A specialist maker of garden machines, selling through dealers, needs a robotic lawn mower for owners of large, hilly gardens. It should keep the lawn short on its own, leave the clippings as mulch, stop when it touches something and go home to charge. The owner sets the cutting height a few times a season. The dealer sees the machine once a year, and no blade should need changing in between.

It docks in the maker's existing charging station, which sets the contacts below. The dealer's selling price is about €2,800. The maker assembles, machines and tests in house. Regional suppliers offer moulding, casting, forging, pressing, sheet work, extrusion, coating and electronics.

| Need | Target or limit |
|---|---|
| Volume | 2,000 a year |
| Lawn | up to 2,500 m² |
| Run on one charge | 3 h at 60 W average |
| Slope | 45% |
| Cutting height | at least 30 to 50 mm |
| Size, wheels in any position | 700 × 620 × 330 mm |
| Mass | 18 kg at most |
| Lifting at the tail | 160 N on the handle |
| Weather | IP44, -10 to 50 °C |
| Jolts in transport | 5 g |
| Safety | IEC 60335-2-107; blade at rest within 2 s |
| Station contacts | two upright rounds, 20 mm diameter, 180 mm apart, tops 290 mm above ground, 15 mm of bare side; 29.4 V, 5 A, plus on the left |
| Dealer service | once a year |
| Factory cost | €900, tools spread over 10,000 machines |

---

**What the slope asks of the wheels**

I plan for 16 kg, or 157 N. On a 45% slope, 64 N pulls downhill. Rolling drag on grass, taken as a tenth of the load, adds 14 N.

Two driven rear wheels with free casters in front can turn on the spot; a steered front wheel can't. Driving all four wheels would grip better, but two more gearmotors of 1.32 kg, even without brakes, bring the mass to 18.6 kg, over the limit.

The drive wheels measure 266 mm over their studs. Each then needs 79 N × 0.133 m / 2 = 5.25 N m. A 30 W motor at 2,900 rpm gives 0.099 N m. Through 81:1 at about 72% efficiency that is 5.8 N m, at 0.5 m/s. A 300 mm wheel would still fit under 330 mm, but it needs 5.9 N m.

With the power off, only the gearing would hold the mower, so each wheel motor has a spring-applied brake on its back. The tyres stand 444 mm apart and the centre of mass lies 112 mm ahead of the axle. At the worst heading one wheel must then hold √(32² + 16²) = 36 N, or 4.8 N m. The brake's 0.1 N m gives 8.1 N m through 81:1. Its 5 W coil is held open at half voltage, which takes 2.5 W for the pair.

**Keeping the nose down**

I expect two thirds of the weight on the drive wheels, which puts the centre of mass 112 mm ahead of the axle. If it lies 150 mm up, the slope moves its line of action back by 67 mm and leaves 45 mm. The 1.15 kg battery therefore goes in the nose. Behind the axle it would cost about 26 mm of that margin. The tyres need a grip of about 0.6 uphill, hence the studs. Nose down they carry only 67 N and must hold up to 64 N, a grip of 0.96.

**One blade, and how wide**

Small pivoting razor blades take less power, but they dull within weeks and would break the yearly service. I choose one rigid four-armed star of hardened 420 stainless steel, 2 mm thick. Its eight edges let it mow in both senses, so reversing it doubles the time between grindings.

The width limit would allow a blade of about 365 mm. If the draw grew in proportion, 60 W would become 75 W and, with 2.5 W more for the wheel brakes, the pack would last 2.5 h. At 290 mm the mower covers 0.5 × 0.29 × 3,600 = 520 m² an hour. With 3 h of mowing and about 2 h of charging, that is some 7,500 m² of path a day, three times the lawn.

The tips run at 53 m/s and end about 105 mm inside the shell's flanks. A guard with 72 teeth hangs round them, with gaps of 7 to 10 mm. The teeth reach 16 mm below the blade. A ribbed apron and a bent wire close the tail.

**Raising the cutter by hand**

A motor for the height would be used a few times a year, so the cost aim rules it out. A 5 mm key turns an M8 screw from below. It moves the whole cutter from 25 to 60 mm in 28 turns, and the thread is self-locking. That puts a hand beside the blade, so the mower needs a key holder that, when empty, brakes the blade and then cuts off the battery.

The motor sits in a die-cast aluminium cup, turned to 79.75 mm, which slides in two 80 mm acetal bushes in a tower of the tub. A dowel 51 mm from the axis stops rotation. If a tooth catches on a stone while both wheels pull at their 12 N m peak, 180 N at 160 mm makes 29 N m, or about 570 N on the dowel. A web and two ribs tie its lug to the cup's rim.

**A shell that feels front and flanks**

A sprung front bumper would miss knocks on the flanks while the mower turns. Instead the whole shell floats on four rubber mounts, and a magnet under it moves over linear Hall sensors. A bump at full speed carries ½ × 16 × 0.5² = 2 J. The mounts should give about 22 N/mm together, so 12 mm of rearward travel takes 1.6 J and the braking drives take the rest. Cups under the shell land on the mounts' rubber as end stops. Sideways it has only 5 mm, or 0.3 J, so I must work out a turning speed to suit. It can't feel a knock in reverse, as the handle and rear guard stand over 50 mm behind it, fixed to the tub. The tail needs a touch sensor of its own, which isn't in the model yet.

The rear mounts also carry the stainless charging posts, which puts the contacts where the station wants them and clamps the shell with the same thread.

**Stopping the blade**

The stop button opens two closed contacts. Either one clears a hardware latch that shorts the windings of all three motors and drops the wheel brakes. A hand on the metal handle, or a dropped caster, does the same for the blade. Each caster arm falls 10 degrees when lifted, about 15 mm at the wheel, and takes a magnet away from its switch. A glove can hide the hand, and the casters stay down when the tail rises, so the tail needs its own lift sensor. This sensor and the key holder aren't in the model yet and hold up its release. For the sensor I must work out what can move or strain when the tail is lifted, as the drive wheels have no travel. For the holder I must find a dry place, and contacts that act on the blade's latch first and on the battery once the blade is at rest.

**Drive wheels under 5 g**

Each drive wheel carries 52 N, or 260 N in a jolt, 47 mm outboard of the outer 6002 bearing. With 15.5 mm between the bearings, the outer one takes 260 × 62.5 / 15.5 = 1,050 N against a static rating of 2,850 N. The 15 mm shaft sees 37 MPa there; its 303 stainless yields at about 200 MPa. The tyre is squeezed between a wheel disc and a ring with eight screws, so a dealer can change it.

The disc is moulded round a steel hub. If that were plain and round, the plastic's grip alone would pass the drive torque, and a slip would free the mower on a slope. Six slots, 4 mm wide, are therefore milled across the hub's middle land. At the 12 N m peak the plastic in them bears about 22 MPa.

**Keeping water out**

Tub and lid are ASA, which stands sun and frost. A 3 mm sponge cord lies in two facing 1 mm grooves, squeezed by a third, under 12 screws. The wheel shafts have lip seals, the cutter a wiper, and the height screw and caster pivots O-rings.

**Choosing processes for 2,000 a year**

The large or ribbed pieces are moulded: 22 moulds and one casting die. Scrapers, caster arms and caster wheel halves fit both sides from one mould each. The blade, brackets and battery strap are laser-cut, which needs no press tools. One turned pin serves as stem and axle of both casters. The handle is a plain 16 mm aluminium bar: 160 N at the middle of a 179 mm span gives 18 MPa.

**Power and leads**

The pack is 25.9 V and 7.5 Ah, or 194 Wh. One board carries the controller and all motor bridges. The blade motor's lead has a clip on the moving cup and a slack loop. The lid's leads let it rise 200 mm while plugged in.

**Building and servicing it**

The tub takes its bushes, gearmotors, cutter and casters first, then board and battery, then the lid. The rear guard, the handle bar through its cheeks, the scrapers, the wire and the wheels follow, then the shell, and the blade last. Four screws under the mower release the blade.

**Check against the brief**

- Volume: met; every process suits 2,000 a year.
- Lawn: to be tested; the path is three times 2,500 m², but it overlaps. Mulching and the way home, by two boundary coils, are to be tested too.
- Run: to be tested; 194 / 62.5 = 3.1 h with a new, warm pack, if the wheel brakes' 2.5 W comes on top of the 60 W, and less in frost or with age. An aged pack would fall short, so 3 Ah cells must replace the 2.5 Ah ones; new, they give 3.7 h.
- Slope: to be tested, for torque straight uphill, where 5.25 of 5.8 N m leaves a thin margin that rests on the assumed drag; for turns on the slope, where the worst heading asks (36 + 7) × 0.133 = 5.7 N m of one wheel; and for grip on wet grass, above all nose down. Wet grass can't be relied on for the 0.96 needed there, so the mower must descend steep slopes tail first, at about 0.5, once its tail can feel a knock. With the power off, each wheel brake holds up to 8.1 N m where 4.8 N m is needed.
- Cutting height: met, 25 to 60 mm. At 25 mm the teeth clear the ground by 9 mm, which suits only firm, level turf.
- Size: met, about 618 × 545 × 290 mm with the casters swung outward.
- Mass: met by estimate, 16 kg: about 15.2 kg of pieces, wheel brakes included, and the rest for leads and the parts on the boards.
- Handle: met for the bar, 18 MPa against a yield of about 240 MPa; its moulded brackets are to be tested.
- Weather: missed for charging, the rest to be tested. The pack charges only between 0 and 45 °C; may the mower wait outside that range? At the highest setting almost none of the motor's cup is bare below the tub, so its cooling needs a hot-day test; a thermistor guards it.
- Jolts: met at the drive wheels' shafts and bearings for upright jolts; sideways jolts, the casters, the battery strap and the mouldings to be tested.
- Safety: missed, for want of the tail's lift and touch sensors and the key holder; the rest and the 2 s stop to be tested.
- Station contacts: met; 20 mm diameter, 180 mm apart, tops at 290 mm, 17 mm of bare side, plus on the left, charging at 29.4 V and 5 A.
- Yearly service: blade life to be tested.
- Cost: not costed; pieces, labour and a ten-thousandth of the tools must be summed against the €900 before release. The hand-set height, shared moulds, laser-cut sheet and common pin serve it; the wheel brakes add to it.

design.py (build123d, millimetres) builds the pieces and their assembly, and ends with product, the parts list, where each made piece names the folder of its shop programs. Its other words: bodies: what moves as one, the first standing still; joins: how the copies of a body hold; joints: a tree, each at 0 in the pose drawn; stops: copies that meet at the end of a range; couples: gears, screws, belts and cables; followers: pushed along until they touch; rolls: how it runs on the floor; springs: their two ends; cables: drawn only; order: each copy with the way it comes from, and how far; show: about six seconds of the product at work; along: threaded on before the wire is fixed; yearly: how many are made in a year; spec: the ratings, loads, sizes and flows of such a product; drives: what moves each axis. Part 1 of 4:

FILE: design.py
import functools
import math

from build123d import *


SIDES = (-1, 1)  # left, right
WALL = 3
CORNER, ROOT = WALL / 2, WALL / 4  # radii of the mouldings' inside corners: between walls, and at the roots of ribs and bosses
BOTTOM = (Align.CENTER, Align.CENTER, Align.MIN)

# ---- Shell
FOOT_Z = 70  # the lofts end here, under every rim
RIM_Z = 122
HOOD_LEAN = 0.05
# Hood sections, fanned round the nose: x of the feet, half width, x and z of the crown, fullness
HOOD = [(-240, 212, -436, 100, 2.5), (-233, 212, -434, 140, 2.5), (-226, 212, -430, 180, 2.5), (-218, 212, -415, 219, 2.6), (-209, 212, -379, 251, 2.8),
        (-197, 212, -322, 272, 3.0), (-178, 212, -252, 281, 3.2), (-147, 212, -180, 282, 3.5), (-100, 212, -108, 279, 4.1), (-35, 212, -35, 270, 5.2),
        (45, 212, 45, 256, 6.6), (125, 212, 125, 240, 8.0)]
# Fender sections: (x, z) of the root in the hood, (x, z) of the crest, (x, y, z) of the shoulder, (x, y) of the foot
REAR_FENDER = [((-204, 112), (-206, 113), (-206, 222, 114), (-200, 229)), ((-192, 158), (-196, 160), (-194, 227, 162), (-186, 236)), ((-170, 196), (-178, 203), (-176, 232, 205), (-166, 242)),
               ((-138, 222), (-152, 238), (-150, 235, 241), (-138, 246)), ((-102, 238), (-115, 261), (-116, 237, 267), (-104, 248)), ((-66, 246), (-72, 274), (-74, 238, 282), (-66, 249)),
               ((-26, 249), (-26, 279), (-26, 238, 287), (-24, 249)), ((18, 247), (20, 275), (20, 238, 283), (18, 249)), ((62, 241), (66, 262), (66, 238, 268), (62, 249)),
               ((108, 232), (112, 238), (112, 238, 238), (108, 249))]
FRONT_FENDER = [((-381, 104), (-418, 104), (-391, 241, 104), (-345, 246)), ((-375, 134), (-414, 136), (-389, 240, 134), (-339, 246)), ((-366, 166), (-402, 171), (-382, 239, 162), (-332, 246)),
                ((-348, 194), (-374, 200), (-362, 239, 186), (-322, 246)), ((-320, 208), (-332, 211), (-328, 239, 197), (-306, 246)), ((-286, 209), (-288, 209), (-288, 238, 198), (-280, 245)),
                ((-248, 202), (-248, 201), (-248, 235, 191), (-246, 243)), ((-212, 188), (-212, 186), (-213, 231, 177), (-212, 240)), ((-178, 166), (-178, 163), (-182, 225, 153), (-182, 233))]
REAR_ROOT_Y, FRONT_ROOT_Y, CREST_Y, SHOULDER = 138, 130, 192, 13
TAIL = [(34, 252), (101, 171), (110, 110), (114, 0)]  # the rear edge in plan, at TAIL_Z
TAIL_Z = 233
FRONT_ARCH = [(-386, RIM_Z), (-379, 152), (-364, 175), (-341, 185), (-314, 180), (-287, 160)]
SKIRT_HEEL = [(-263, 127), (-243, 98), (-214, 80)]
REAR_ARCH = [(-158, 80), (-153, 166), (-140, 202), (-117, 234), (-86, 257), (-47, 271), (-8, 275), (30, 272), (68, 256), (104, 232)]
TRIM_TOP = [(-263, 127), (-224, 135), (-187, 150), (-153, 169)]
SKIRT_Y, SKIRT_Z, SKIRT_LEAN = 246, 80, 1.5
SPINE_R, SPINE_H = 17, 5
TAIL_SPINE_R, TAIL_SPINE_H = 9, 2.5
BADGE, BADGE_Z, BADGE_SLOPE = [(-322, 0), (-328, 24), (-374, 30), (-388, 0)], 283, 21
STOP_X, STOP_WELL, STOP_FLOOR = -112, 46, 265
BROW_R, BROW_TUBE, BROW_Z, BROW_TILT = 54, 9, 271.5, 7
DISC_X, POST_X, MOUNT_Y, WELL_R = -204, -22, 90, 24
DISC_FLOOR, POST_FLOOR = 264, 259
MOUNTS = [(x, s * MOUNT_Y, z) for x, z in ((DISC_X, DISC_FLOOR), (POST_X, POST_FLOOR)) for s in SIDES]
GUIDE_D, GUIDE_BORE, GUIDE_Z = 18, 12.6, 240  # the stop button's guide
SWITCH_AT, SWITCH, SWITCH_PITCH, SWITCH_EARS, PLUNGER_D, PLUNGER_OUT = (STOP_X, 22.5), (16, 10, 18), 25, (-10, -8), 4, 2.5  # under the button's flange
NOSE_RIB_TOP, NOSE_RIBS = 225, [(-418, 25), (-415, 55), (-409, 85), (-397, 115)]  # inside the nose: x of the free edge, y
DRAIN_AT, DRAIN_D, WELL_DRAIN_R, WELL_DRAIN_D = (STOP_X + 15, -25), 8, 21, 3
BUMP_X, BUMP_Z, BUMP_MAGNET = -148, 242, (3.2, 12, 4)
STROKE, FLOAT = 12, 5  # the shell's travel: rearward under a bump, and forward or sideways
RING_TOP, RING_SCREW_R, BUTTON_D, BUTTON_TOP, BUTTON_FLANGE_Z, STEM_Z = 276, 35, 44, 283, 271, 242
RING_SCREWS = [(RING_SCREW_R * math.cos(math.radians(a)), RING_SCREW_R * math.sin(math.radians(a))) for a in (0, 120, 240)]
TRIM_H, TRIM_WALL, TRIM_PEGS, TRIM_PEG_D = 4.5, 2.4, [(-230, 116), (-172, 98), (-170, 142)], 6.4
TRIM_HOLE = 6.6
BUMPER = [[(-445, 0), (-443, 40), (-438, 74), (-428, 106), (-414, 133), (-400, 150)], [(-400, 150), (-410, 174), (-414, 200), (-408, 224)]]
BUMPER_H, STRIP_R, STRIP_END_X = 22, 5.5, -391
BUMPER_END_LEAN = 4  # degrees, for the mould to shut beside the rail's ends
COLLAR_D, COLLAR_H = 42, 9
# Turned pieces are given as (diameter, z) along their outside and their bore; grooves as (diameter, from, to)
POST_FLATS, POST_FLATS_H, POST_THREAD, POST_DIMPLE = 21, 5, 19, (3, 1)  # a deep socket passes over the contact
POST = [(8.4, -10.7), (9, -10.4), (9, 0), (24, 0), (24, POST_FLATS_H), (20, POST_FLATS_H), (20, 22), (18.4, 22.8)]
DISC = [(4.8, -10), (6, -9.4), (6, 0), (39, 0), (40, 0.5), (40, 4), (28, 7.5), (10, 9)]
DISC_RELIEF, DISC_SOCKET = (4.7, -2, 0), (4, 5)
SPRING_D, SPRING_WIRE, SPRING_COILS, SPRING_FREE, SPRING_FITTED = 20, 1.2, 3, 23, 15.5  # 7 N at rest and 12 N pressed
MOUNT_D, MOUNT_H, MOUNT_AF, MOUNT_PLATE, MOUNT_STUDS, LUG_T, LUG_NECK = 23.5, 30, 24, 3, (15, 18), 0.8, 21
CUP_WALL, CUP_LIFT, FENCE_WALL, FENCE_H, LUG_SLOT = 2.3, 6, 1.8, 2.2, 6.4

# ---- Chassis
FLOOR_Z, TUB_WALL, TUB_X, TUB_HALF, TUB_CORNER = 96, 3.5, (-336, 112), 165, 55
INSIDE_Z = FLOOR_Z + TUB_WALL
SEAM_FRONT, SEAM_TOP, SEAM_REAR, SEAM_R = 185, 208, 133, 45
SEAM = [(-420, SEAM_FRONT), (-250, SEAM_FRONT), (-205, SEAM_TOP), (8, SEAM_TOP), (72, SEAM_REAR), (220, SEAM_REAR)]
FLANGE_W, FLANGE_T, CORD, CORD_AT, GROOVE_W, GROOVE_H, EAR, EAR_AT = 9.5, 3, 3, 4.7, 4.4, 1, 12, 12.5
LID_SCREWS = [(x, s * y, z) for s in SIDES for x, y, z in [
    (TUB_X[0] - EAR_AT, 60, SEAM_FRONT), (-272, TUB_HALF + EAR_AT, SEAM_FRONT), (-140, TUB_HALF + EAR_AT, SEAM_TOP), (-30, TUB_HALF + EAR_AT, SEAM_TOP),
    *[(TUB_X[1] - TUB_CORNER + (TUB_CORNER + EAR_AT) * math.cos(math.radians(a)), TUB_HALF - TUB_CORNER + (TUB_CORNER + EAR_AT) * math.sin(math.radians(a)), SEAM_REAR) for a in (47, 6)]]]
PAD_Y, PAD_T, INSERT_HOLE = 166.5, 5.2, 5.6
INNER_SEATS = [(50, 42), (28, 26)]  # width and height, inside the pads of axle and caster pivot
PODS, POD_D, POD_Z = (-308, 80), 42, 70
BLISTER, BLISTER_SIZE, BLISTER_H = (-292, 117), (44, 46), 14
LID_TOP, LID_EDGE, LID_OUT, TROUGH, TROUGH_RAMP = 231, 12, 3, (-55, 13), 12  # the trough, for the rear mounts
PANEL_FOOT, PANEL_LEAN = (104, SEAM_REAR + FLANGE_T), 17  # the sloping rear face
GLANDS, VENT, HANDLE_GLAND, GLAND_HOLE = [(-150, -58), (-150, 58), (-173, 38)], (-95, -80), (-100, 113), 12.2
BAR_X, BAR_Z, BAR_D, BAR_HALF, BAR_THREAD, KNUCKLE_R, KNUCKLE_WEBS = 158, 145, 16, 138, 11, 12, (89.5, 98, 106.5)
BAR_HOLE, FIN_H, FIN_TOP, KNUCKLE_ROOT = BAR_D + 0.5, 12, 218, 1.2  # the radius at the knuckles' roots
SCRAPER_Y, SCRAPER_END, SCRAPER_TOP, SCRAPER_DROP = 108.3, 246, 7, 46
APRON_HALF, APRON_Z, APRON_TOP, APRON_SCREWS = 87, 84, 117, [(102, s * 68) for s in SIDES]
CELL_CORNER = 1.2  # between the rear guard's ribs
RAIN_Y, RAIN_Z, RAIN_HOLE = 6, 123, 3.1
WIRE_D, WIRE_Z, WIRE_BEND = 4, 60, 7
WIRE_HALF = [(51, 138), (51, 116), (79, 38), (51, 19)]
FOOT_X, FOOT_W, FOOT_T, FOOT_SCREWS = (45, 86), 24, 2, (63, 79)

# ---- Rear panel: x across, y up the slope, z out of it
PANEL_AT, BEZEL, BEZEL_R, BEZEL_H, COVER_WALL = 46, (166, 76), 4, 11, 2.5
COVER_CORNER = COVER_WALL / 2
GASKET_T, GASKET_FREE, GASKET_WINDOW, GASKET_HOLE = 1, 1.5, (134, 66), 7
BEZEL_SCREWS = [(sx * 74, y) for sx in SIDES for y in (-29, 22)]
SCREEN, SCREEN_T, WINDOW = (105.5, 67), 5, (97, 56)
KEY_AT, KEY_D, CABLE_HOLE, SOCKET_AT = (65, 0), 16, (0, 14), (118, 16)
HINGE_Y, HINGE_Z, HINGE_SEAT, FLAP_OPEN = 33, 6, 3.05, 96
FLAP_LIFT, FLAP_RIBS, FLAP_FEET, FLAP_DOME = 0.5, (0, 20), [(s * 74, -31) for s in SIDES], (8.5, 3)

# ---- Drive wheels: z along the axle, outward
AXLE_Z, WHEEL_Y, TYRE_W, TYRE_BORE, TREAD_R = 133, 196, 52, 100, 122
STUDS, STUD_ROWS, STUD_ROOT, STUD_TIP, POCKETS = 42, (7, 26, 45), 11, 4.5, 21
NECK_R, NECK = 89.3, (38, 49)
WHEEL_RIBS, WHEEL_SCREWS, WHEEL_SCREW_R, CAP_D, CAP_SEAT = 16, 8, 80, 34, 25
EYE_H, COLLAR_RING, NOTCH, SPOKE_ROOT = 2, (54, 12), (8, 4), 0.6  # the radius at the spokes' roots
HEX_AF, HUB_D, HUB_Z = 12, 24, (-3, 27)
HUB = [(23, HUB_Z[0]), (HUB_D, HUB_Z[0] + 0.5), (HUB_D, HUB_Z[1] - 0.5), (23, HUB_Z[1])]
HUB_GROOVES = [(21, 4, 8.15), (21, 16, 20.15)]
HUB_SLOTS, HUB_SLOT = 6, (4, 21.6, 6, 18)  # width, diameter over the floors, from, to: across the land between the grooves, for the drive torque
# From the tub's pad outward
FLANGE = [(35, -11.5), (36, -11), (36, 0), (50, 0), (50, 0.8), (60, 0.8), (60, 5), (52, 5), (52, 21), (51, 21.5)]
FLANGE_BORE = [(32.6, -11.5), (31.98, -11.2), (31.98, 13), (24, 13), (24, 14.5), (26, 14.5), (26, 21), (27, 21.5)]
FLANGE_SCREW_R, AXLE_BEARINGS, SEAL_Z = 22, (-11.5, 4), 14.5
HUB_SEAT, SEAL_TRACK, CONE_ANGLE = WHEEL_Y + HUB_Z[0] - PAD_Y, 14.9, 30  # the cone leads bearing and seal on, and the hub seats on it
CONE_L = round((SEAL_TRACK - 13) / 2 / math.tan(math.radians(CONE_ANGLE)), 2)
AXLE = [(12, -27), (13.8, -26), (13.8, -14), (15.01, -12), (15.01, -2.5), (19, -2.5), (19, 4), (15.01, 4), (15.01, 13), (SEAL_TRACK, 13.5), (SEAL_TRACK, HUB_SEAT), (13, HUB_SEAT + CONE_L), (13, 54), (12, 54.5)]
AXLE_HEXES, AXLE_THREAD = [(AXLE[0][1], AXLE[2][1]), (HUB_SEAT + CONE_L, AXLE[-1][1])], 18
GEARBOX_D, GEARBOX_Z, GEARBOX_PLATE, MOTOR_D, MOTOR_Z, WHEEL_RATIO = 56, (-PAD_T - 62, -PAD_T), 8, 52, -PAD_T - 124, 81
BRAKE_D, BRAKE_L = 42, 28  # on the back of each wheel motor

# ---- Cutter
BLADE_X, BLADE_Z, BLADE_R, BLADE_T, BLADE_TIP, BLADE_WAIST, BLADE_ROOT, BEVEL, BEVEL_L = -122, 40, 145, 2, 10, 28, 20, 25, 70
BLADE_PILOT, BLADE_SCREW_R, CUT_HEIGHTS = 8, 10.5, (25, 60)
GUARD_R, GUARD_Z, GUARD_RIM, GUARD_HUB_R, WINDOW_R, SPOKES, SPOKE_W = 164, 50, 11, 56, (77, 135), 6, 30
TEETH, TOOTH_D, TOOTH_FIN, TEETH_R, TEETH_Z = 72, 7, 8.5, 159.5, 24
KEYHOLE, BEAD = 13, (3, 1.5)
KEY_R, KEY_ANGLE = 66, 45
KEY_X, KEY_Y = KEY_R * math.cos(math.radians(KEY_ANGLE)), KEY_R * math.sin(math.radians(KEY_ANGLE))
CARRIER_D, CARRIER_BORE, CARRIER_Z, CARRIER_FLOOR, CARRIER_RIM, CARRIER_RIM_D, CARRIER_STOCK = 79.75, 72.8, 60, 4, 4, 91, 0.3
TOWER_D, TOWER_TOP, COLLAR_Z, WIPER, BUSH = 91.5, 150, 82, (90, 7), (80, 85, 10)
BUSH_Z = (FLOOR_Z, TOWER_TOP - BUSH[2])
DOWN_TRAVEL, UP_TRAVEL = BLADE_Z - CUT_HEIGHTS[0], CUT_HEIGHTS[1] - BLADE_Z
CARRIER_TOP, LUG_D, LUG_H = TOWER_TOP + DOWN_TRAVEL + 3, 16.5, 14  # the lugs of height screw and dowel
CARRIER_SLIDE = [(CARRIER_D - 0.6, CARRIER_Z), (CARRIER_D, CARRIER_Z + 0.8), (CARRIER_D, CARRIER_TOP - 2.5), (CARRIER_D + 4, CARRIER_TOP - 0.5)]
DOWEL_AT, DOWEL_D, DOWEL_L, DOWEL_BORE, DOWEL_FLOOR = (36, -36), 10, 60, 10.3, 103  # it keeps the cutter from turning
DOWEL_R, DOWEL_ANGLE = math.hypot(*DOWEL_AT), math.degrees(math.atan2(*DOWEL_AT[::-1]))
DOWEL_WEB, DOWEL_RIB = [(28, 31), (DOWEL_R + 2, 7.5)], [(33, 25), (DOWEL_R - 2, 5.5)]  # one side of each, along and across the lug's radius
MOTOR_SEAL, CLIP_AT, CLIP_H, CLIP_PILOT = (63, 70), (0, -41.3), 8, 2.6  # the pilot is for a screw 2.9 in cast aluminium
CUT_MOTOR_D, CUT_MOTOR_H, CUT_SCREW_R, CUT_SHAFT_Z = 72, 70, 28, 47
BLADE_HUB = [(7.4, 40.2), (7.95, 40.5), (7.95, 42), (30, 42), (30, 53), (42, 53), (42, 54.5), (30, 54.5), (30, 60.5), (29, 61)]
BLADE_HUB_BORE = [(4.5, BLADE_HUB[0][1]), (4.5, CUT_SHAFT_Z), (10, CUT_SHAFT_Z), (10, 60.6), (10.8, BLADE_HUB[-1][1])]
PIN_D, DRIVE_PIN_Z, DRIVE_SLOT, BLADE_THREAD = 3, 58.5, (3.1, 56.5), 8
# Both ends of the cutter's travel are on the screw: its shoulder under the carrier's lug, a cross pin over it
HEIGHT_STOPS = (CARRIER_TOP - DOWN_TRAVEL - FLOOR_Z, CARRIER_TOP + LUG_H + UP_TRAVEL - FLOOR_Z)
HEIGHT_SCREW = [(15, -8), (16, -7.5), (16, 0), (9.9, 0), (9.9, HEIGHT_STOPS[0]), (8, HEIGHT_STOPS[0]), (8, HEIGHT_STOPS[1] + 6), (6.4, HEIGHT_STOPS[1] + 7)]
HEIGHT_BOSS, HEIGHT_BORE, HEIGHT_PITCH, HEIGHT_SOCKET = 14, 10.1, 1.25, (5, 6)
# The screw's hole as moulded: its mouth is a cone of 18 degrees with a rounded edge, which leads the greased O-ring into the drilled bore (ISO 3601-2)
HEIGHT_LEAD = 3.5
HEIGHT_CORED = [(14, -1), (14, 0), (11.5, 0, 0.4), (9.2, HEIGHT_LEAD), (9.6, HEIGHT_BOSS)]
HEIGHT_GROOVES = [(7.7, 4, 6), (8, HEIGHT_BOSS + 0.2, HEIGHT_BOSS + 1.3), (6.4, HEIGHT_STOPS[0], HEIGHT_STOPS[0] + 2.5)]

# ---- Casters
PIVOT_X, PIVOT_Z, CASTER_X, CASTER_Y, ARM_W, ARM_DROP = -244, 118, -355, 206, 22, 10
CASTER_R, CASTER_W, TRAIL, CASTER_SPAN, CASTER_CAP_D, CASTER_SEAT, CASTER_MOUTH = 45, 44, 20, 40, 27, 21.88, 22.6
BRACKET_T, BRACKET_Z, BRACKET_Y, BRACKET_BEND, BRACKET_EYE = 4, 95, 25, 4, 12
PIN_COLLAR, CASTER_SCREW_HOLE, CASTER_BEARING_W, CASTER_PIN_THREAD = 5, 6.2, 6, 10
PIN_END = PIN_COLLAR + CASTER_SPAN + 0.2  # the bearings' end float under the washer
CASTER_PIN = [(13.4, 0), (14, 0.3), (14, PIN_COLLAR), (9.98, PIN_COLLAR), (9.98, PIN_END - 0.3), (9.4, PIN_END)]
STEM_BEARING_Z = BRACKET_Z + BRACKET_T + PIN_COLLAR
ARM_IN = CASTER_Y - ARM_W / 2 - PAD_Y
SLEEVE = [(14.2, -15), (16, -14), (16, -PAD_T), (19, -PAD_T), (20, 0.5 - PAD_T), (20, 0), (26, 0), (26, 0.8), (30, 0.8), (30, 3), (22, 3), (22, ARM_IN - 0.8), (21, ARM_IN - 0.3)]
SLEEVE_GROOVES, SLEEVE_RELIEF = [(16.5, 5 + 5.7 * k, 8.15 + 5.7 * k) for k in range(4)], (13.8, -PAD_T - 2.5, -PAD_T)
SLEEVE_AF, SLEEVE_NECK, SLEEVE_MOUTH = 17, 10.5, 0.6
PIVOT_BUSH, PIVOT_BUSH_Z, PIVOT_COLLAR = (10.05, 12, 10), (-4.5, 12.5), 22.8
LEVER_T, LEVER_Z, LEVER_TAIL, LEVER_TOE, LEVER_LOBE, LEVER_PAD, LEVER_MAGNET = 4, -15.3, 50, 30, 6, 1.5, (40, -7)
PIVOT_AF, PIVOT_FLATS = 7, [(LEVER_Z - LEVER_T + 0.2, LEVER_Z), (ARM_IN, ARM_IN + ARM_W - 0.2)]
PIVOT = [(4.8, -29.5), (6, -28.9), (6, PIVOT_FLATS[0][0]), (9.95, PIVOT_FLATS[0][0]), (9.95, PIVOT_COLLAR), (11.7, PIVOT_COLLAR), (11.7, ARM_IN), (9.95, ARM_IN),
         (9.95, PIVOT_FLATS[1][1]), (6, PIVOT_FLATS[1][1]), (6, 57.4), (4.8, 58)]
PIVOT_GROOVES = [(4.7, PIVOT_FLATS[0][0] - 1.5, PIVOT_FLATS[0][0]), (9.5, 24.5, 26.5), (4.7, PIVOT_FLATS[1][1], PIVOT_FLATS[1][1] + 1.5)]
LIFT_AT, LIFT_H, LIFT_PITCH = (PIVOT_X + LEVER_MAGNET[0], 133), 5, 14
LIFT_Z = PIVOT_Z + LEVER_MAGNET[1] - LIFT_H / 2  # the switch lies on the magnet's axis while the arm is on its stop

# ---- Electrics
BATTERY, BATTERY_X, BATTERY_Z = (57, 135, 68), -303.5, 104  # in the nose, which its weight keeps down on a slope of 45%
STRAP_W, STRAP_T, STRAP_Y, STRAP_Z, STRAP_SCREW_Y, STRAP_END, STRAP_HOLE = 20, 1.5, 70, 112, 82, 89, 4.5
PAD_SIZE, PAD_R, PAD_H = (STRAP_W, 120), 2, 3
BOARD, BOARD_X, BOARD_Z, BOARD_T, BOARD_R = (104, 230), -221, 110, 1.6, 3
BOARD_SCREWS = [*[(sx * 47, y) for sx in SIDES for y in (-86, -29, 29, 86)], *[(0, s * 110) for s in SIDES]]
BRIDGE_Y, END_ROW = {"left": -62, "blade": -4, "right": 54}, 108  # the lid's leads plug in at the board's two ends, beside the battery
PLUGS = {"battery": (-44, 0), "pack": (-44, 17), "left lift": (-30, -89), "front coil": (-16, -89), "rear coil": (-2, -89),
         **{name: (x, -END_ROW) for name, x in (("screen", -37), ("sensors", -17), ("stop", 21), ("handle", 40))},
         **{name: (x, END_ROW) for name, x in (("posts", -36), ("winter", -15), ("key", 13), ("right lift", 27), ("rain", 41))},
         **{f"{k} motor": (44, y) for k, y in BRIDGE_Y.items()}, **{f"{k} Hall": (45, y + 18) for k, y in BRIDGE_Y.items()}}
SENSOR_BOARD, SENSOR_Z, SENSOR_SCREWS, SENSOR_PLUG = (44, 48), LID_TOP - 4.7, [(sx * 17, sy * 19) for sx in SIDES for sy in SIDES], (0, 18)
PILOT_SMALL, PILOT_LARGE = 2.3, 2.8  # for screws 2.9 and 3.5 in plastics


# ---------------------------------------------------------------- Plain features
def rod(d, z0, z1, x=0, y=0):
    return Solid.make_cylinder(d / 2, abs(z1 - z0), Plane((x, y, min(z0, z1))))


def peg(d, z0, z1, x=0, y=0, draft=1):
    """A boss or core pin of diameter d at z0, which narrows toward z1 by its draft."""
    tip = d / 2 - abs(z1 - z0) * math.tan(math.radians(draft))
    return Solid.make_cone(*((d / 2, tip) if z1 > z0 else (tip, d / 2)), abs(z1 - z0), Plane((x, y, min(z0, z1))))


def block(x0, x1, y0, y1, z0, z1):
    return Solid.make_box(abs(x1 - x0), abs(y1 - y0), abs(z1 - z0), Plane((min(x0, x1), min(y0, y1), min(z0, z1))))


def drafted(face, z0, z1, draft=1):
    """An outline at z0, drawn to z1 and narrowing by its draft."""
    with BuildPart(mode=Mode.PRIVATE) as prism:
        extrude(Pos(0, 0, z0) * face, abs(z1 - z0), dir=(0, 0, z1 - z0), taper=draft)
    return prism.part.solid()


def rib(a, b, z0, z1, root=2, draft=0.7):
    run, rise = Vector(b) - Vector(a), abs(z1 - z0)
    length, slim = run.length, rise * math.tan(math.radians(draft))
    side = run.cross(Vector(0, 0, z1 - z0)).normalized()
    return Solid.make_wedge(length, rise, root, slim, slim, length - slim, root - slim, Plane(Vector(a) + Vector(0, 0, z0) - side * root / 2, x_dir=run, z_dir=side))


def outline(points, radius=0):
    """A flat polygon, counter-clockwise; a point's third number is its own corner radius."""
    face = Face(Wire.make_polygon([p[:2] for p in points]))
    for p in points:
        if r := p[2] if len(p) > 2 else radius:
            face = face.fillet_2d(r, [face.vertices().sort_by_distance(p[:2])[0]])
    return face if face.normal_at().Z > 0 else -face


def rounded(length, width, radius, x=0, y=0):
    return outline([(x + i * length / 2, y + k * width / 2) for i, k in ((-1, -1), (1, -1), (1, 1), (-1, 1))], radius)


def slot(x0, x1, radius, y=0):
    """Half circles about x0 and x1, and the straights between them."""
    ends = [Edge.make_three_point_arc((x, y - s * radius), (x + s * radius, y), (x, y + s * radius)) for x, s in ((x1, 1), (x0, -1))]
    return Face(Wire([ends[0], Edge.make_line(ends[0] @ 1, ends[1] @ 0), ends[1], Edge.make_line(ends[1] @ 1, ends[0] @ 0)]))


def double_flat(d, flats):
    x, y = math.sqrt(d * d - flats * flats) / 2, flats / 2
    return Face(Wire([Edge.make_line((-x, -y), (x, -y)), Edge.make_three_point_arc((x, -y), (d / 2, 0), (x, y)), Edge.make_line((x, y), (-x, y)), Edge.make_three_point_arc((-x, y), (-d / 2, 0), (-x, -y))]))


def across(face, half):
    """A side view (x, z) drawn across the mower."""
    return Solid.extrude(Plane.XZ.offset(half) * face, (0, 2 * half, 0))


def turned(outside, bore=()):
    """The half section of a round piece, from (diameter, z) along its outside and its bore; a point's third number is its corner radius."""
    inside = bore or [(0, outside[0][1]), (0, outside[-1][1])]
    points = dict.fromkeys([*outside, *inside[::-1]])
    face = Face(Wire.make_polygon([(p[0] / 2, 0, p[1]) for p in points]))
    for d, z, radius in (p for p in points if p[2:]):
        face = face.fillet_2d(radius, [face.vertices().sort_by_distance((d / 2, 0, z))[0]])
    return face


def groove(d, z0, z1):
    return rod(d + 20, z0, z1).cut(rod(d, z0, z1))


def hexagon(flats, z0, z1):
    return Solid.extrude(Face(Wire.make_polygon([Vector(flats / math.sqrt(3), 0, z0).rotate(Axis.Z, 60 * k) for k in range(6)])), (0, 0, z1 - z0))


def fence(x, y, z, way):
    """A low wall round a mount's hexagon, which takes the torque of its nut; it stands on z and points up (1) or down (-1)."""
    outer, inner = (outline(circle_of(6, flats / math.sqrt(3)), r) for flats, r in ((MOUNT_AF + 2 * FENCE_WALL, 2.5), (MOUNT_AF + 0.1, 0)))
    return Pos(x, y) * drafted(outer, z - way * 0.5, z + way * FENCE_H).cut(drafted(inner, z - way * 0.5, z + way * FENCE_H, -2))


def blind_hole(d, z0, z1, x=0, y=0):
    """Full diameter from z0 to z1, and the drill's point beyond."""
    return rod(d, z0, z1, x, y).fuse(Solid.make_cone(d / 2, 0, 0.3 * d, Plane((x, y, z1), z_dir=(0, 0, z1 - z0))))


def tapped(d, pitch, z0, z1, x=0, y=0):
    """A blind thread from z0 to z1, drilled three pitches deeper."""
    return rod(d, z0, z1, x, y).fuse(blind_hole(round(d - pitch, 1), z0, z1 + math.copysign(3 * pitch, z1 - z0), x, y))


def key_socket(flats, depth, z, way):
    """A hexagon broached into a drilled hole, with chip room beyond it."""
    return hexagon(flats, z, z + way * (depth - 1.5)).fuse(blind_hole(flats - 0.01, z, z + way * depth))


def circle_of(count, radius, start=0):
    return [(radius * math.cos(math.radians(start + 360 * k / count)), radius * math.sin(math.radians(start + 360 * k / count))) for k in range(count)]


def corners(solid, where=lambda middle: True, way=1):
    """The sharp edges of a solid whose middles lie where asked: its inside corners (1) or its outside ones (-1)."""
    seen, sharp = {}, ShapeList()
    for face in solid.faces():
        for edge in (e for e in face.edges() if where(e @ 0.5)):
            normal = face.normal_at(edge @ 0.5)
            if edge in seen and way * normal.cross(seen[edge]).dot(edge % 0.5) < -0.25:
                sharp.append(edge)
            seen[edge] = normal
    return sharp


def level(*heights):
    return lambda p: any(abs(p.Z - z) < 0.01 for z in heights)


def off_axis(p):
    return math.hypot(p.X, p.Y)


def blended(solid, radius, where=lambda middle: True, way=1):
    return solid.fillet(radius, corners(solid, where, way))


def both(shape):
    return [shape, shape.mirror(Plane.XZ)]


def outward(side, x, y, z):
    """A place on one side, with z pointing away from the middle."""
    return Location((x, side * y, z), (-90 * side, 0, 0))


# ---------------------------------------------------------------- Shell
def draped(sections, wall, cut_z, across=32, along=30):
    """All that lies under a loft through open sections; with wall, under a second loft that far inside the first."""
    face = Shell.make_loft([Wire([s]) for s in sections]).face()
    if wall:
        way = math.copysign(wall, face.normal_at(0.5, 0.5).Z)
        grid = [[face.position_at(i / across, k / along) - face.normal_at(i / across, k / along) * way for i in range(across + 1)] for k in range(along + 1)]
        face = Shell.make_loft([Wire([Edge.make_spline(row, parameters=list(range(across + 1)))]) for row in grid]).face()
    return Solid.extrude(face, (0, 0, -260)).split(Plane.XY.offset(cut_z - wall / 3), Keep.TOP)


def hood_section(foot_x, half, crown_x, crown_z, fullness):
    points = []
    for k in range(25):
        c, s = math.cos(k * math.pi / 24), math.sin(k * math.pi / 24)
        r = (abs(c) ** fullness + abs(s) ** fullness) ** (-1 / fullness)
        points.append((foot_x + (crown_x - foot_x) * r * s, half * r * c * (1 - HOOD_LEAN * r * s), FOOT_Z + (crown_z - FOOT_Z) * r * s))
    return Edge.make_spline(points, parameters=list(range(25)))


def fender_section(root_y, root, crest, shoulder, foot):
    root, crest, shoulder, foot = Vector(root[0], root_y, root[1]), Vector(crest[0], CREST_Y, crest[1]), Vector(shoulder), Vector(*foot, FOOT_Z)
    legs = [shoulder + (p - shoulder).normalized() * SHOULDER for p in (crest, foot)]
    return Edge.make_bspline([root, crest, legs[0], shoulder, legs[1], (legs[1] + foot) / 2, foot], [0, 0, 0, 0, 1, 2, 3, 4, 4, 4, 4], 3)


@functools.cache
def crown(depth, x0, x1):
    """The hood's middle line between two places along it, depth under the skin."""
    face = Shell.make_loft([Wire([hood_section(*row)]) for row in HOOD]).face()
    way = depth * math.copysign(1, face.normal_at(0.5, 0.5).Z)
    line = [face.position_at(0.5, k / 40) - face.normal_at(0.5, k / 40) * way for k in range(41) if x0 <= face.position_at(0.5, k / 40).X <= x1]
    return Edge.make_spline(line)


def bead(path, radius):
    return Solid.sweep(Face(Wire.make_circle(radius, Plane(path @ 0, x_dir=(0, 1, 0), z_dir=path % 0)).rotate(Axis(path @ 0, path % 0), 270)), Wire([path]))


def skirt_plane(out=0):
    """The flat under the right side trim: x as the mower's, y upward from the ground, z inward."""
    return Pos(0, SKIRT_Y, SKIRT_Z) * Rot(90 + SKIRT_LEAN, 0, 0) * Pos(0, -SKIRT_Z, -out)


def plan_prism(wall):
    """The shell's plan behind the rear fenders, with the draft of its lip."""
    def outline(z):
        out = -wall - (z - TAIL_Z) * math.tan(math.radians(3))
        (x0, y0), (x1, y1), (x2, y2), (x3, _) = TAIL
        a, b, c = (x0 + 1.3 * out - (x1 - x0) / 2, y0 + (y0 - y1) / 2), (x1 + out, y1 + 0.3 * out), (x3 + out, 0)
        flip = lambda p: (p[0], -p[1])
        edges = Wire.make_polygon([flip(b), flip(a), (-470, -a[1]), (-470, a[1]), a, b], close=False).edges()
        return Pos(0, 0, z) * Wire([*edges, Edge.make_three_point_arc(b, c, flip(b))])
    return Solid.make_loft([outline(60), outline(310)], ruled=True)


@functools.cache
def shell_body(wall):
    """The shell as a solid block; with wall, the room inside it."""
    hood = draped([hood_section(*row) for row in HOOD], wall, FOOT_Z + 4)
    fenders = [draped([fender_section(y, *row) for row in rows], wall, FOOT_Z + z) for rows, y, z in ((REAR_FENDER, REAR_ROOT_Y, 6), (FRONT_FENDER, FRONT_ROOT_Y, 8))]
    top = [(x + 0.4 * wall, z - wall) for x, z in [(-290, 124), *TRIM_TOP[1:], (-140, 176)]]
    ledge = Wire([Edge.make_spline(top), *Wire.make_polygon([top[-1], (-120, 40), (-310, 40), top[0]], close=False).edges()])
    skirt = skirt_plane(-wall) * Solid.extrude(Face(ledge), (0, 0, 70))
    spines = [bead(crown(SPINE_R - SPINE_H, -500, STOP_X - 25), SPINE_R - wall), bead(crown(TAIL_SPINE_R - TAIL_SPINE_H, STOP_X + 25, 130), TAIL_SPINE_R - wall)]
    shield = Face(Wire.make_polygon([*BADGE, *[(x, -y) for x, y in BADGE[-2:0:-1]]]).offset_2d(1 - wall, Kind.INTERSECTION))
    plinth = Solid.extrude_taper(Pos(0, 0, 225) * shield, (0, 0, 65), 2).split(Plane((BADGE[0][0], 0, BADGE_Z), z_dir=Vector(0, 0, 1).rotate(Axis.Y, -BADGE_SLOPE)).offset(-wall), Keep.BOTTOM)
    brow = Pos(STOP_X, 0, BROW_Z) * Rot(0, BROW_TILT, 0) * Solid.make_torus(BROW_R, BROW_TUBE - wall)
    well = lambda r, *corner: Solid.revolve(turned([(2 * r, -wall, *corner), (2 * r + 4, 30 - wall)]), 360, Axis.Z)
    wells = [Pos(STOP_X, 0, STOP_FLOOR) * well(STOP_WELL - 0.5 + wall, CORNER + wall), *[Pos(m) * (well(WELL_R + wall) if wall else well(WELL_R - 1, CORNER)) for m in MOUNTS]]
    flank = fenders[0].fuse(fenders[1], skirt)
    whole = hood.fuse(*both(flank), *spines, plinth, brow)
    body = (whole & plan_prism(wall)).cut(*wells, Pos(0, 0, -4 - wall) * under_shell()).solid()
    if not wall:
        return blended(body, CORNER, lambda p: not under_shell().is_inside(p))
    # The room's outside edges are the shell's inside corners: tail lip, wells, badge plinth, skirt ledges and nose ribs
    creases = lambda p: abs(p.Y) > REAR_ROOT_Y and not under_shell().is_inside(p)
    badge = lambda p: BADGE[-1][0] < p.X < BADGE[0][0] and abs(p.Y) < 2 * SPINE_R
    lip = lambda p: p.X > TAIL[1][0] and p.Z > TAIL_Z and abs(p.Y) > TAIL_SPINE_R
    mouths = lambda p: p.Z > POST_FLOOR - wall + 1 and TAIL_SPINE_R < abs(p.Y) < REAR_ROOT_Y and BADGE[0][0] < p.X < TAIL[0][0]
    ledges = lambda p: creases(p) and TRIM_TOP[1][0] < p.X < TRIM_TOP[2][0]
    body = blended(blended(body, CORNER, lip, -1), wall, creases)
    body = blended(body, CORNER, lambda p: mouths(p) or badge(p) or ledges(p), -1)
    body = body.cut(*[rib((-450, s * y), (x, s * y), NOSE_RIB_TOP, RIM_Z + 3, 3, 0.5) for x, y in NOSE_RIBS for s in SIDES]).solid()
    return blended(body, ROOT, lambda p: p.X < BADGE[-1][0] and abs(p.Z - (RIM_Z + NOSE_RIB_TOP) / 2) < 15 and SPINE_R < abs(p.Y) < FRONT_ROOT_Y, -1)


@functools.cache
def under_shell():
    """All that lies under the shell's rim: nose, wheel arches, skirt and tail."""
    side, heel = Plane.XZ.offset(-300), (SKIRT_HEEL[0][0] + 3, RIM_Z)
    lines = lambda *points: Wire.make_polygon(points, close=False).edges()
    rim = Wire([*lines(SKIRT_HEEL[-1], *REAR_ARCH[:2], (-100, TAIL_Z), (160, TAIL_Z), (160, 20), (-490, 20), (-490, RIM_Z), heel), Edge.make_three_point_arc(heel, *SKIRT_HEEL[1:])])
    front = Wire([Edge.make_spline([*FRONT_ARCH, heel]), *lines(heel, (heel[0], 100), (FRONT_ARCH[0][0], 100), FRONT_ARCH[0])])
    rear = Wire([Edge.make_spline(REAR_ARCH[1:]), *lines(REAR_ARCH[-1], (REAR_ARCH[-1][0], 150), REAR_ARCH[1])])
    outboard = Solid.extrude(Face(Wire.make_polygon([(-170, 310, 100), (-170, 222, 100), (TAIL[0][0] + 16, 222, 100), (TAIL[1][0] + 2, TAIL[1][1] - 12, 100), (TAIL[1][0] + 2, 310, 100)])), (0, 0, 200))
    arches = [Solid.extrude(side * Face(front), (0, -95, 0)), Solid.extrude(side * Face(rear), (0, -200, 0)) & outboard]
    return Solid.extrude(side * Face(rim), (0, -600, 0)).fuse(*both(arches[0]), *both(arches[1])).solid()


def mount_seats():
    """Where the four rubber mounts stand on the lid."""
    return [(x, y, z - WALL - MOUNT_H) for x, y, z in MOUNTS]


def stop_cup(x, y, seat):
    """It hangs round a mount and lands on the rubber at its foot: the four are padded stops for travel and yaw."""
    root, ahead = seat + MOUNT_H + 0.5, x - STROKE + FLOAT
    radius = MOUNT_D / 2 + FLOAT - (MOUNT_H / 2 + 0.5) * math.tan(math.radians(0.5))
    cup = drafted(slot(ahead, x, radius + CUP_WALL, y), root, seat + CUP_LIFT, 0.5).cut(drafted(slot(ahead, x, radius, y), root, seat + CUP_LIFT, -0.5))
    foot = rod(2 * (WELL_R + WALL) - 0.2, seat + MOUNT_H, root, x, y)
    return blended(foot.fuse(cup), ROOT).fuse(fence(x, y, seat + MOUNT_H, -1))


def shell_fittings():
    """What hangs inside (button guide, bosses of bump magnet and switch, stop cups), the pockets in that, and the holes in the wells."""
    under, ears = STOP_FLOOR - WALL + 0.5, STOP_FLOOR - WALL + SWITCH_EARS[1]
    bosses = [(BUMP_X, 0, BUMP_Z), *[(SWITCH_AT[0] + s * SWITCH_PITCH / 2, SWITCH_AT[1], ears) for s in SIDES]]
    foot = rod(2 * STOP_WELL - 6, STOP_FLOOR - WALL, under, STOP_X)
    posts = [blended(foot.fuse(peg(GUIDE_D + 0.8, under, GUIDE_Z, STOP_X), *[peg(7, under, z, x, y) for x, y, z in bosses]), ROOT), *[stop_cup(*seat) for seat in mount_seats()]]
    pockets = [peg(PILOT_SMALL, z, min(z + 14, STOP_FLOOR - 1.3), x, y, 0.5) for x, y, z in bosses]
    for x, y, z in mount_seats()[2:]:  # the lug's bed, and its way out toward the middle
        top = z + MOUNT_H + LUG_T + 0.1
        pockets.append(drafted(rounded(LUG_SLOT, LUG_NECK + 7, 0, x, y - math.copysign(LUG_NECK + 7, y) / 2), top, z, -0.5).fuse(rod(13, z, top, x, y)))
    holes = [peg(GUIDE_BORE + 0.5, STOP_FLOOR + 1, GUIDE_Z - 1, STOP_X, draft=0.5), rod(PLUNGER_D + 1, STOP_FLOOR - WALL - 1, STOP_FLOOR + 1, *SWITCH_AT),
             *[rod(3.2, STOP_FLOOR - WALL - 1, STOP_FLOOR + 1, STOP_X + x, y) for x, y in RING_SCREWS], *[rod(6.6 if x == DISC_X else POST[1][0] + 0.4, z - WALL - 1, z + 1, x, y) for x, y, z in MOUNTS],
             *[rod(WELL_DRAIN_D, z - WALL - 1, z + 1, x - WELL_DRAIN_R, y) for x, y, z in MOUNTS]]
    return posts, pockets, holes


def trim_place(side):
    """On the skirt: x as the mower's, z outward; y is up on the left and down on the right."""
    return Pos(0, side * SKIRT_Y, SKIRT_Z) * Rot(-side * (90 - SKIRT_LEAN), 0, 0) * Pos(0, side * SKIRT_Z, 0)


def make_shell():
    posts, pockets, holes = shell_fittings()
    with BuildPart() as shell:
        add(shell_body(0).cut(under_shell()))
        add(shell_body(WALL), mode=Mode.SUBTRACT)
        add(posts)
        add([*pockets, rod(DRAIN_D, STOP_FLOOR - WALL - 1, STOP_FLOOR + 1, *DRAIN_AT)], mode=Mode.SUBTRACT)
        add(holes + [trim_place(s) * rod(TRIM_HOLE, -WALL - 1, 1, x, -s * z) for s in SIDES for x, z in TRIM_PEGS], mode=Mode.SUBTRACT)
    return shell.part


def trim_outline(inset):
    edges = [Edge.make_three_point_arc(*SKIRT_HEEL), Edge.make_line(SKIRT_HEEL[2], REAR_ARCH[0]), Edge.make_line(REAR_ARCH[0], TRIM_TOP[3]), Edge.make_three_point_arc(TRIM_TOP[3], TRIM_TOP[2], TRIM_TOP[0])]
    face = Face(Wire(edges).offset_2d(-inset, Kind.INTERSECTION) if inset else Wire(edges))
    return face.fillet_2d(4.5 - inset, face.vertices())


def make_left_trim():
    with BuildPart() as trim:
        extrude(trim_outline(0), TRIM_H, dir=(0, 0, 1))
        chamfer(trim.edges().group_by(Axis.Z)[-1], 1.6)
        extrude(trim_outline(TRIM_WALL), TRIM_H - TRIM_WALL, dir=(0, 0, 1), mode=Mode.SUBTRACT)
        add([peg(TRIM_PEG_D + 0.1, TRIM_H - TRIM_WALL, 0.1 - WALL, *p) for p in TRIM_PEGS])
        add([peg(PILOT_SMALL, -WALL, TRIM_H - 1, *p, draft=0.5) for p in TRIM_PEGS], mode=Mode.SUBTRACT)
    return trim.part


def make_right_trim():
    with BuildPart() as trim:
        add(mirror(make_left_trim(), Plane.XZ, mode=Mode.PRIVATE))
    return trim.part


def bumper_line():
    nose, fender = BUMPER
    middle = Edge.make_spline([(x, -y) for x, y in nose[:0:-1]] + nose)
    return [Edge.make_spline([(x, -y) for x, y in fender[::-1]]), middle, Edge.make_spline(fender)]


def bumper_block(depth=20):
    """The rail's outline, closed that far behind its leaning ends."""
    end_x, end_y = BUMPER[1][-1]
    back = Wire.make_polygon([(end_x, end_y), (end_x + depth, end_y + 2), (end_x + depth + 18, 0), (end_x + depth, -end_y - 2), (end_x, -end_y)], close=False)
    plan = Wire([*bumper_line(), *back.edges()])
    rail = Solid.make_loft([Pos(0, 0, RIM_Z) * plan, Pos(2.5, 0, RIM_Z + BUMPER_H) * plan], ruled=True)
    return rail & drafted(rounded(1000, 2 * end_y - 0.5, 0), RIM_Z - 1, RIM_Z + BUMPER_H + 1, BUMPER_END_LEAN)


def make_bumper_strip():
    """A ribbed rubber rail, bonded round the foot of the nose and the front fenders."""
    middle = bumper_line()[1]
    with BuildPart() as bumper:
        add(bumper_block())
        add(shell_body(0), mode=Mode.SUBTRACT)
        for k in (*range(1, 11), *range(13, 23)):
            at, way = middle @ ((k + 0.5) / 24), middle % ((k + 0.5) / 24)
            inward = Vector(way.Y, -way.X) * 5.2
            add(rib(at + inward - way * 5.3, at + inward + way * 5.3, RIM_Z - 1, RIM_Z + 14, 4.2, 2), mode=Mode.SUBTRACT)
    return bumper.part


def strip_line():
    return crown(-SPINE_H - 0.3, -500, STOP_X - 25)


def make_nose_strip():
    """A rubber bead down the spine, from the badge to the bumper."""
    with BuildPart() as strip:
        add(bead(strip_line(), STRIP_R))
        add(block(-500, STRIP_END_X, -20, 20, RIM_Z + BUMPER_H, 300), mode=Mode.INTERSECT)
        add(bead(crown(SPINE_R - SPINE_H, -500, STOP_X - 25), SPINE_R), mode=Mode.SUBTRACT)
    return strip.part


def make_stop_ring():
    under = BUTTON_FLANGE_Z + COVER_WALL
    with BuildPart() as ring:
        revolve(turned([(2 * STOP_WELL - 1.6, STOP_FLOOR + 3), (2 * STOP_WELL - 2, RING_TOP - 1), (2 * STOP_WELL - 4, RING_TOP)],
                       [(2 * STOP_WELL - 5.6, STOP_FLOOR + 3), (2 * STOP_WELL - 5.8, under, COVER_CORNER), (BUTTON_D + 2.6, under), (BUTTON_D + 0.8, under + 0.9), (BUTTON_D + 0.8, RING_TOP)]), Axis.Z)
        add([peg(6.2, under, STOP_FLOOR, *p) for p in RING_SCREWS])
        fillet(corners(ring.part), ROOT)
        add([peg(PILOT_SMALL, STOP_FLOOR, RING_TOP - 1.3, *p, draft=0.5) for p in RING_SCREWS], mode=Mode.SUBTRACT)
    return ring.part


def make_stop_button():
    flange_top, roof = BUTTON_FLANGE_Z + COVER_WALL, BUTTON_TOP - COVER_WALL
    with BuildPart() as button:
        revolve(turned([(BUTTON_D + 6, BUTTON_FLANGE_Z), (BUTTON_D + 6, flange_top), (BUTTON_D, flange_top), (BUTTON_D - 0.4, BUTTON_TOP)],
                       [(BUTTON_D - 4.8, BUTTON_FLANGE_Z), (BUTTON_D - 5.2, roof), (0, roof), (0, BUTTON_TOP)]), Axis.Z)
        fillet(button.edges().group_by(Axis.Z)[-1], 3)
        add(peg(12.5, roof, STEM_Z, draft=0.5))
        add(peg(7.2, STEM_Z, roof, draft=0.5), mode=Mode.SUBTRACT)
        fillet(corners(button.part), COVER_CORNER)
    return button.part


def make_button_spring():
    with BuildPart() as spring:
        add(make_ring(SPRING_D - 2 * SPRING_WIRE, SPRING_D, 0, SPRING_FITTED))
    return spring.part


def make_charging_post():
    """A charging post, and the nut of a rear mount: its foot clamps the lug metal to metal, while its shoulder squeezes the soft collar onto the shell."""
    bottom = POST[0][1]
    with BuildPart() as post:
        revolve(turned(POST), Axis.Z)
        add([tapped(6, 1, bottom, bottom + POST_THREAD), blind_hole(POST_DIMPLE[0], POST[-1][1], POST[-1][1] - POST_DIMPLE[1])], mode=Mode.SUBTRACT)
        add(rod(POST[3][0] + 2, 0, POST_FLATS_H).cut(hexagon(POST_FLATS, 0, POST_FLATS_H)), mode=Mode.SUBTRACT)
    return post.part


def make_post_collar():
    with BuildPart() as collar:
        revolve(turned([(COLLAR_D, 0), (COLLAR_D - 0.4, COLLAR_H - 2.5), (COLLAR_D - 5, COLLAR_H - 0.8), (22, COLLAR_H)],
                       [(COLLAR_D - 5, 0), (COLLAR_D - 5.4, COLLAR_H - 3.4), (14.6, COLLAR_H - 2.5), (14.2, 0), (POST[1][0] + 0.2, 0), (POST[1][0] + 0.5, COLLAR_H)]), Axis.Z)
    return collar.part


def make_front_disc():
    """The domed screw of a front mount, with a socket for a 4 mm key."""
    with BuildPart() as disc:
        revolve(turned(DISC), Axis.Z)
        add([groove(*DISC_RELIEF), key_socket(*DISC_SOCKET, DISC[-1][1], -1)], mode=Mode.SUBTRACT)
    return disc.part


# ---------------------------------------------------------------- Chassis
def tub_plan(out=0):
    return rounded(TUB_X[1] - TUB_X[0] + 2 * out, 2 * (TUB_HALF + out), TUB_CORNER + out, sum(TUB_X) / 2)


@functools.cache
def under_seam(lift=0):
    """All that lies under the joint of tub and lid, which steps down behind the axle."""
    side = outline([(*SEAM[0], 0), *[(*p, SEAM_R) for p in SEAM[1:-1]], (*SEAM[-1], 0), (SEAM[-1][0], 10, 0), (SEAM[0][0], 10, 0)])
    return across(Face(side.outer_wire().offset_2d(lift, Kind.INTERSECTION)) if lift else side, 260)


def seam_band(outer, inner, low, high):
    """A strip that follows the joint round the tub."""
    ring = Solid.extrude(Pos(0, 0, 100) * tub_plan(outer), (0, 0, 130))
    if inner is not None:
        ring = ring.cut(Solid.extrude(Pos(0, 0, 100) * tub_plan(inner), (0, 0, 130)))
    return (ring & under_seam(high)).cut(under_seam(low))


def screw_ears(rise):
    return [Solid.extrude(Pos(0, 0, z) * rounded(EAR, EAR, 4, x, y), (0, 0, rise)) for x, y, z in LID_SCREWS]


def tub_body(wall):
    """The tub as a solid block, with its pods and blisters; with wall, the room inside."""
    thin = wall * WALL / TUB_WALL
    with BuildPart(mode=Mode.PRIVATE) as tub:
        extrude(Pos(0, 0, FLOOR_Z + wall) * tub_plan(wall * math.tan(math.radians(1)) - wall), 125, taper=-1)
        fillet(tub.edges().group_by(Axis.Z)[0], 4 - 0.7 * wall)
        for x in PODS:
            pod = peg(POD_D - 2 * thin, FLOOR_Z + wall, POD_Z + thin, x, draft=2)
            add(pod.fillet(5 - thin, pod.edges().group_by(Axis.Z)[0]))
        blister = Pos(*BLISTER, FLOOR_Z + wall) * Rot(180, 0, 0) * drafted(rounded(BLISTER_SIZE[0] - 2 * thin, BLISTER_SIZE[1] - 2 * thin, 7 - thin), 0, BLISTER_H + wall - thin, 5)
        add(both(blister.fillet(CORNER + WALL - thin, blister.edges().group_by(Axis.Z)[0])))
        fillet(corners(tub.part), CORNER + thin)
    return tub.part


def side_pads():
    """Axle and caster pivot: x, z, the pad's diameter, the hole's outline."""
    return [(0, AXLE_Z, FLANGE[5][0], Face(Wire.make_circle(FLANGE[2][0] / 2 + 0.1))), (PIVOT_X, PIVOT_Z, SLEEVE[8][0], double_flat(SLEEVE[4][0] + 0.2, SLEEVE_AF + 0.2))]


def side_holes(side):
    screws = [outward(side, 0, PAD_Y, AXLE_Z) * rod(4.5, -6, 1, *p) for p in circle_of(4, FLANGE_SCREW_R, 45)]
    return screws + [outward(side, x, PAD_Y, z) * Solid.extrude(Pos(0, 0, -6) * hole, (0, 0, 7)) for x, z, _, hole in side_pads()]


def inner_seats():
    """On the right side: seats inside the drafted wall, square over the height of what bears on them, and the cradle that holds the gearmotor on its axis until its screws are in."""
    floor, face, half = INSIDE_Z - 0.5, PAD_Y - PAD_T, GEARBOX_D / 2
    seats = [Solid.extrude(Plane.YZ.offset(x - width / 2) * outline([(face - 0.2, floor), (face + 2.2, floor), (face + 2.2, z + height / 2), (face, z + height / 2), (face, z - height / 2)]), (width, 0, 0))
             for (x, z, _, _), (width, height) in zip(side_pads(), INNER_SEATS)]
    cheeks = [rib((s * (half + 1.3), face - GEARBOX_PLATE), (s * (half + 1.3), face + 2), floor, AXLE_Z, 2.3) for s in SIDES]
    rests = [rib((s * FLANGE_SCREW_R, face - 2 * GEARBOX_PLATE), (s * FLANGE_SCREW_R, face + 1), floor, AXLE_Z - half - 0.1) for s in SIDES]
    return [*seats, *cheeks, *rests, rib((0, PAD_Y + MOTOR_Z + 8), (0, PAD_Y + GEARBOX_Z[0] - 8), floor, AXLE_Z - MOTOR_D / 2 - 0.1)]

def make_tub(drilled=True):
    floor, rear, column = INSIDE_Z - 0.5, BATTERY_X + BATTERY[0] / 2, (BLADE_X + DOWEL_AT[0], DOWEL_AT[1])
    bosses = [*[(BOARD_X + x, y, BOARD_Z, PILOT_SMALL) for x, y in BOARD_SCREWS], *[(BATTERY_X, s * STRAP_SCREW_Y, STRAP_Z, PILOT_LARGE) for s in SIDES],
              *[(LIFT_AT[0] + k * LIFT_PITCH / 2, s * LIFT_AT[1], LIFT_Z, PILOT_SMALL) for s in SIDES for k in SIDES]]
    from_below = [*[(x, s * WIRE_HALF[0][1]) for s in SIDES for x in FOOT_SCREWS], *APRON_SCREWS]
    with BuildPart() as tub:
        add(tub_body(0) & under_seam())
        add(seam_band(FLANGE_W, -1, -FLANGE_T, 0))
        fillet(corners(tub.part), CORNER)
        add([*screw_ears(-FLANGE_T), *[peg(2 * INSERT_HOLE, z - FLANGE_T, z - 9, x, y) for x, y, z in LID_SCREWS]])
        add([outward(s, x, PAD_Y, z) * peg(d + 3, -2.5, 0, draft=20) for s in SIDES for x, z, d, _ in side_pads()])
        add([tub_body(TUB_WALL), seam_band(CORD_AT + GROOVE_W / 2, CORD_AT - GROOVE_W / 2, -GROOVE_H, 1)], mode=Mode.SUBTRACT)
        add([copy for seat in inner_seats() for copy in both(seat)])
        # The cutter's tower with the dowel's column, the wiper's collar under it and the height screw's boss
        add([peg(TOWER_D, floor, TOWER_TOP, BLADE_X, draft=0.5), peg(DOWEL_BORE + 7, floor, TOWER_TOP, *column, 0.5), peg(WIPER[0] + 6.5, FLOOR_Z, COLLAR_Z, BLADE_X), peg(17, floor, FLOOR_Z + HEIGHT_BOSS, BLADE_X + KEY_X, KEY_Y)])
        fillet(corners(tub.part, lambda p: level(FLOOR_Z, INSIDE_Z)(p) and abs(p.Y) < KEY_R), CORNER)
        add([rib((BLADE_X + x * 0.52, y * 0.52), (BLADE_X + x * reach, y * reach), floor, floor + 8) for (x, y), reach in zip(circle_of(4, 80), (1.1, 1.9, 1.3, 1.9))])
        add([rib((x, -120), (x, 120), floor, floor + 7) for x in (-176, -50)])
        add([peg(2.3 * pilot + 1.6, floor, z, x, y) for x, y, z, pilot in bosses] + [peg(8, floor, FLOOR_Z + 14.5, x, y) for x, y in from_below])
        add([rib((TUB_X[0] + 2, s * y), (rear, s * y), floor, BATTERY_Z) for s in SIDES for y in (28, 58)])
        add([rib((rear + 1.3, s * 34), (rear + 1.3, s * 54), floor, BATTERY_Z + 5) for s in SIDES])
        add([rib((BATTERY_X - 18, s * (BATTERY[1] / 2 + 1.3)), (BATTERY_X + 18, s * (BATTERY[1] / 2 + 1.3)), floor, BATTERY_Z + 5) for s in SIDES])
        add([drafted(rounded(24, 22, 3, PIVOT_X + LEVER_TAIL, s * (TUB_HALF - 15)), floor, INSIDE_Z + LEVER_PAD) for s in SIDES])  # where the lift levers bear
        fillet(corners(tub.part, lambda p: level(INSIDE_Z)(p) and abs(p.Y) < TUB_HALF - 35 and p.X > rear - 5), ROOT)
        add([peg(BUSH[1] - 1.4, BUSH_Z[1], FLOOR_Z, BLADE_X, draft=0.5), *[peg(BUSH[1] - 0.02, z, z + way * BUSH[2], BLADE_X, draft=0.5) for z, way in ((FLOOR_Z, 1), (TOWER_TOP, -1))],
             peg(WIPER[0] - 0.5, COLLAR_Z, COLLAR_Z + WIPER[1], BLADE_X), peg(WIPER[0] - 2, COLLAR_Z, FLOOR_Z, BLADE_X), peg(DOWEL_BORE - 0.6, TOWER_TOP, INSIDE_Z, *column, 0.5)], mode=Mode.SUBTRACT)
        add([HEIGHT_AT * Solid.revolve(turned(HEIGHT_CORED), 360, Axis.Z), *[rod(INSERT_HOLE, z - 9, z, x, y) for x, y, z in LID_SCREWS],
             *[peg(pilot, z, max(z - 12, floor), x, y, 0.5) for x, y, z, pilot in bosses], *[peg(PILOT_LARGE, FLOOR_Z, FLOOR_Z + 11.5, x, y, 0.5) for x, y in from_below]], mode=Mode.SUBTRACT)
        add([hole for s in SIDES for hole in side_holes(s)], mode=Mode.SUBTRACT)
        if drilled:
            add([place * rod(d, -TUB_WALL - 1, 1) for place, d in rear_holes()], mode=Mode.SUBTRACT)
            add([rod(HEIGHT_BORE, FLOOR_Z, FLOOR_Z + HEIGHT_BOSS, BLADE_X + KEY_X, KEY_Y), blind_hole(DOWEL_BORE, TOWER_TOP, DOWEL_FLOOR, *column)], mode=Mode.SUBTRACT)
    return tub.part


def rear_wall(y, z):
    """On the outside of the tub's rear wall, square to its draft."""
    return Location((TUB_X[1] + (z - FLOOR_Z) * math.tan(math.radians(1)), y, z), (0, 91, 0))


def rain_place(side):
    return rear_wall(side * RAIN_Y, RAIN_Z)


def rear_holes():
    return [*[(rain_place(s), RAIN_HOLE) for s in SIDES], (rear_wall(*HANDLE_GLAND), GLAND_HOLE)]


def panel_place(up=PANEL_AT):
    """On the lid's rear face: x toward the right side, y up the slope, z out of it."""
    lean = math.radians(PANEL_LEAN)
    return Plane((PANEL_FOOT[0] - up * math.sin(lean), 0, PANEL_FOOT[1] + up * math.cos(lean)), x_dir=(0, 1, 0), z_dir=(math.cos(lean), 0, math.sin(lean))).location


def lid_body(wall):
    """The lid as a solid block; with wall, the room inside."""
    slope = math.tan(math.radians(PANEL_LEAN))
    floor = mount_seats()[-1][2]
    trough = [(TROUGH[1] + TROUGH_RAMP, LID_TOP, 20), (TROUGH[1], floor, 10), (TROUGH[0], floor, 10), (TROUGH[0] - TROUGH_RAMP, LID_TOP, 20)]  # it drains to both sides
    side = outline([(-380, 60, 0), (PANEL_FOOT[0] + (PANEL_FOOT[1] - 60) * slope, 60, 0), (PANEL_FOOT[0] - (LID_TOP - PANEL_FOOT[1]) * slope, LID_TOP, 16), *trough, (-235, LID_TOP, 80), (-380, 196, 0)])
    with BuildPart(mode=Mode.PRIVATE) as lid:
        extrude(Pos(0, 0, SEAM_REAR - 5) * tub_plan(LID_OUT - wall), 115, taper=1)
        add(across(Face(side.outer_wire().offset_2d(-wall, Kind.INTERSECTION)) if wall else side, 200), mode=Mode.INTERSECT)
        roof = [f for f in lid.faces() if abs(f.normal_at().Y) < 1e-6 and f.normal_at().Z > 0.2]
        rim = [e for f in roof for e in f.edges() if sum(any(e.is_same(k) for k in g.edges()) for g in roof) == 1 and e.center().Z > SEAM_REAR]
        fillet(rim, LID_EDGE - wall)
    return lid.part
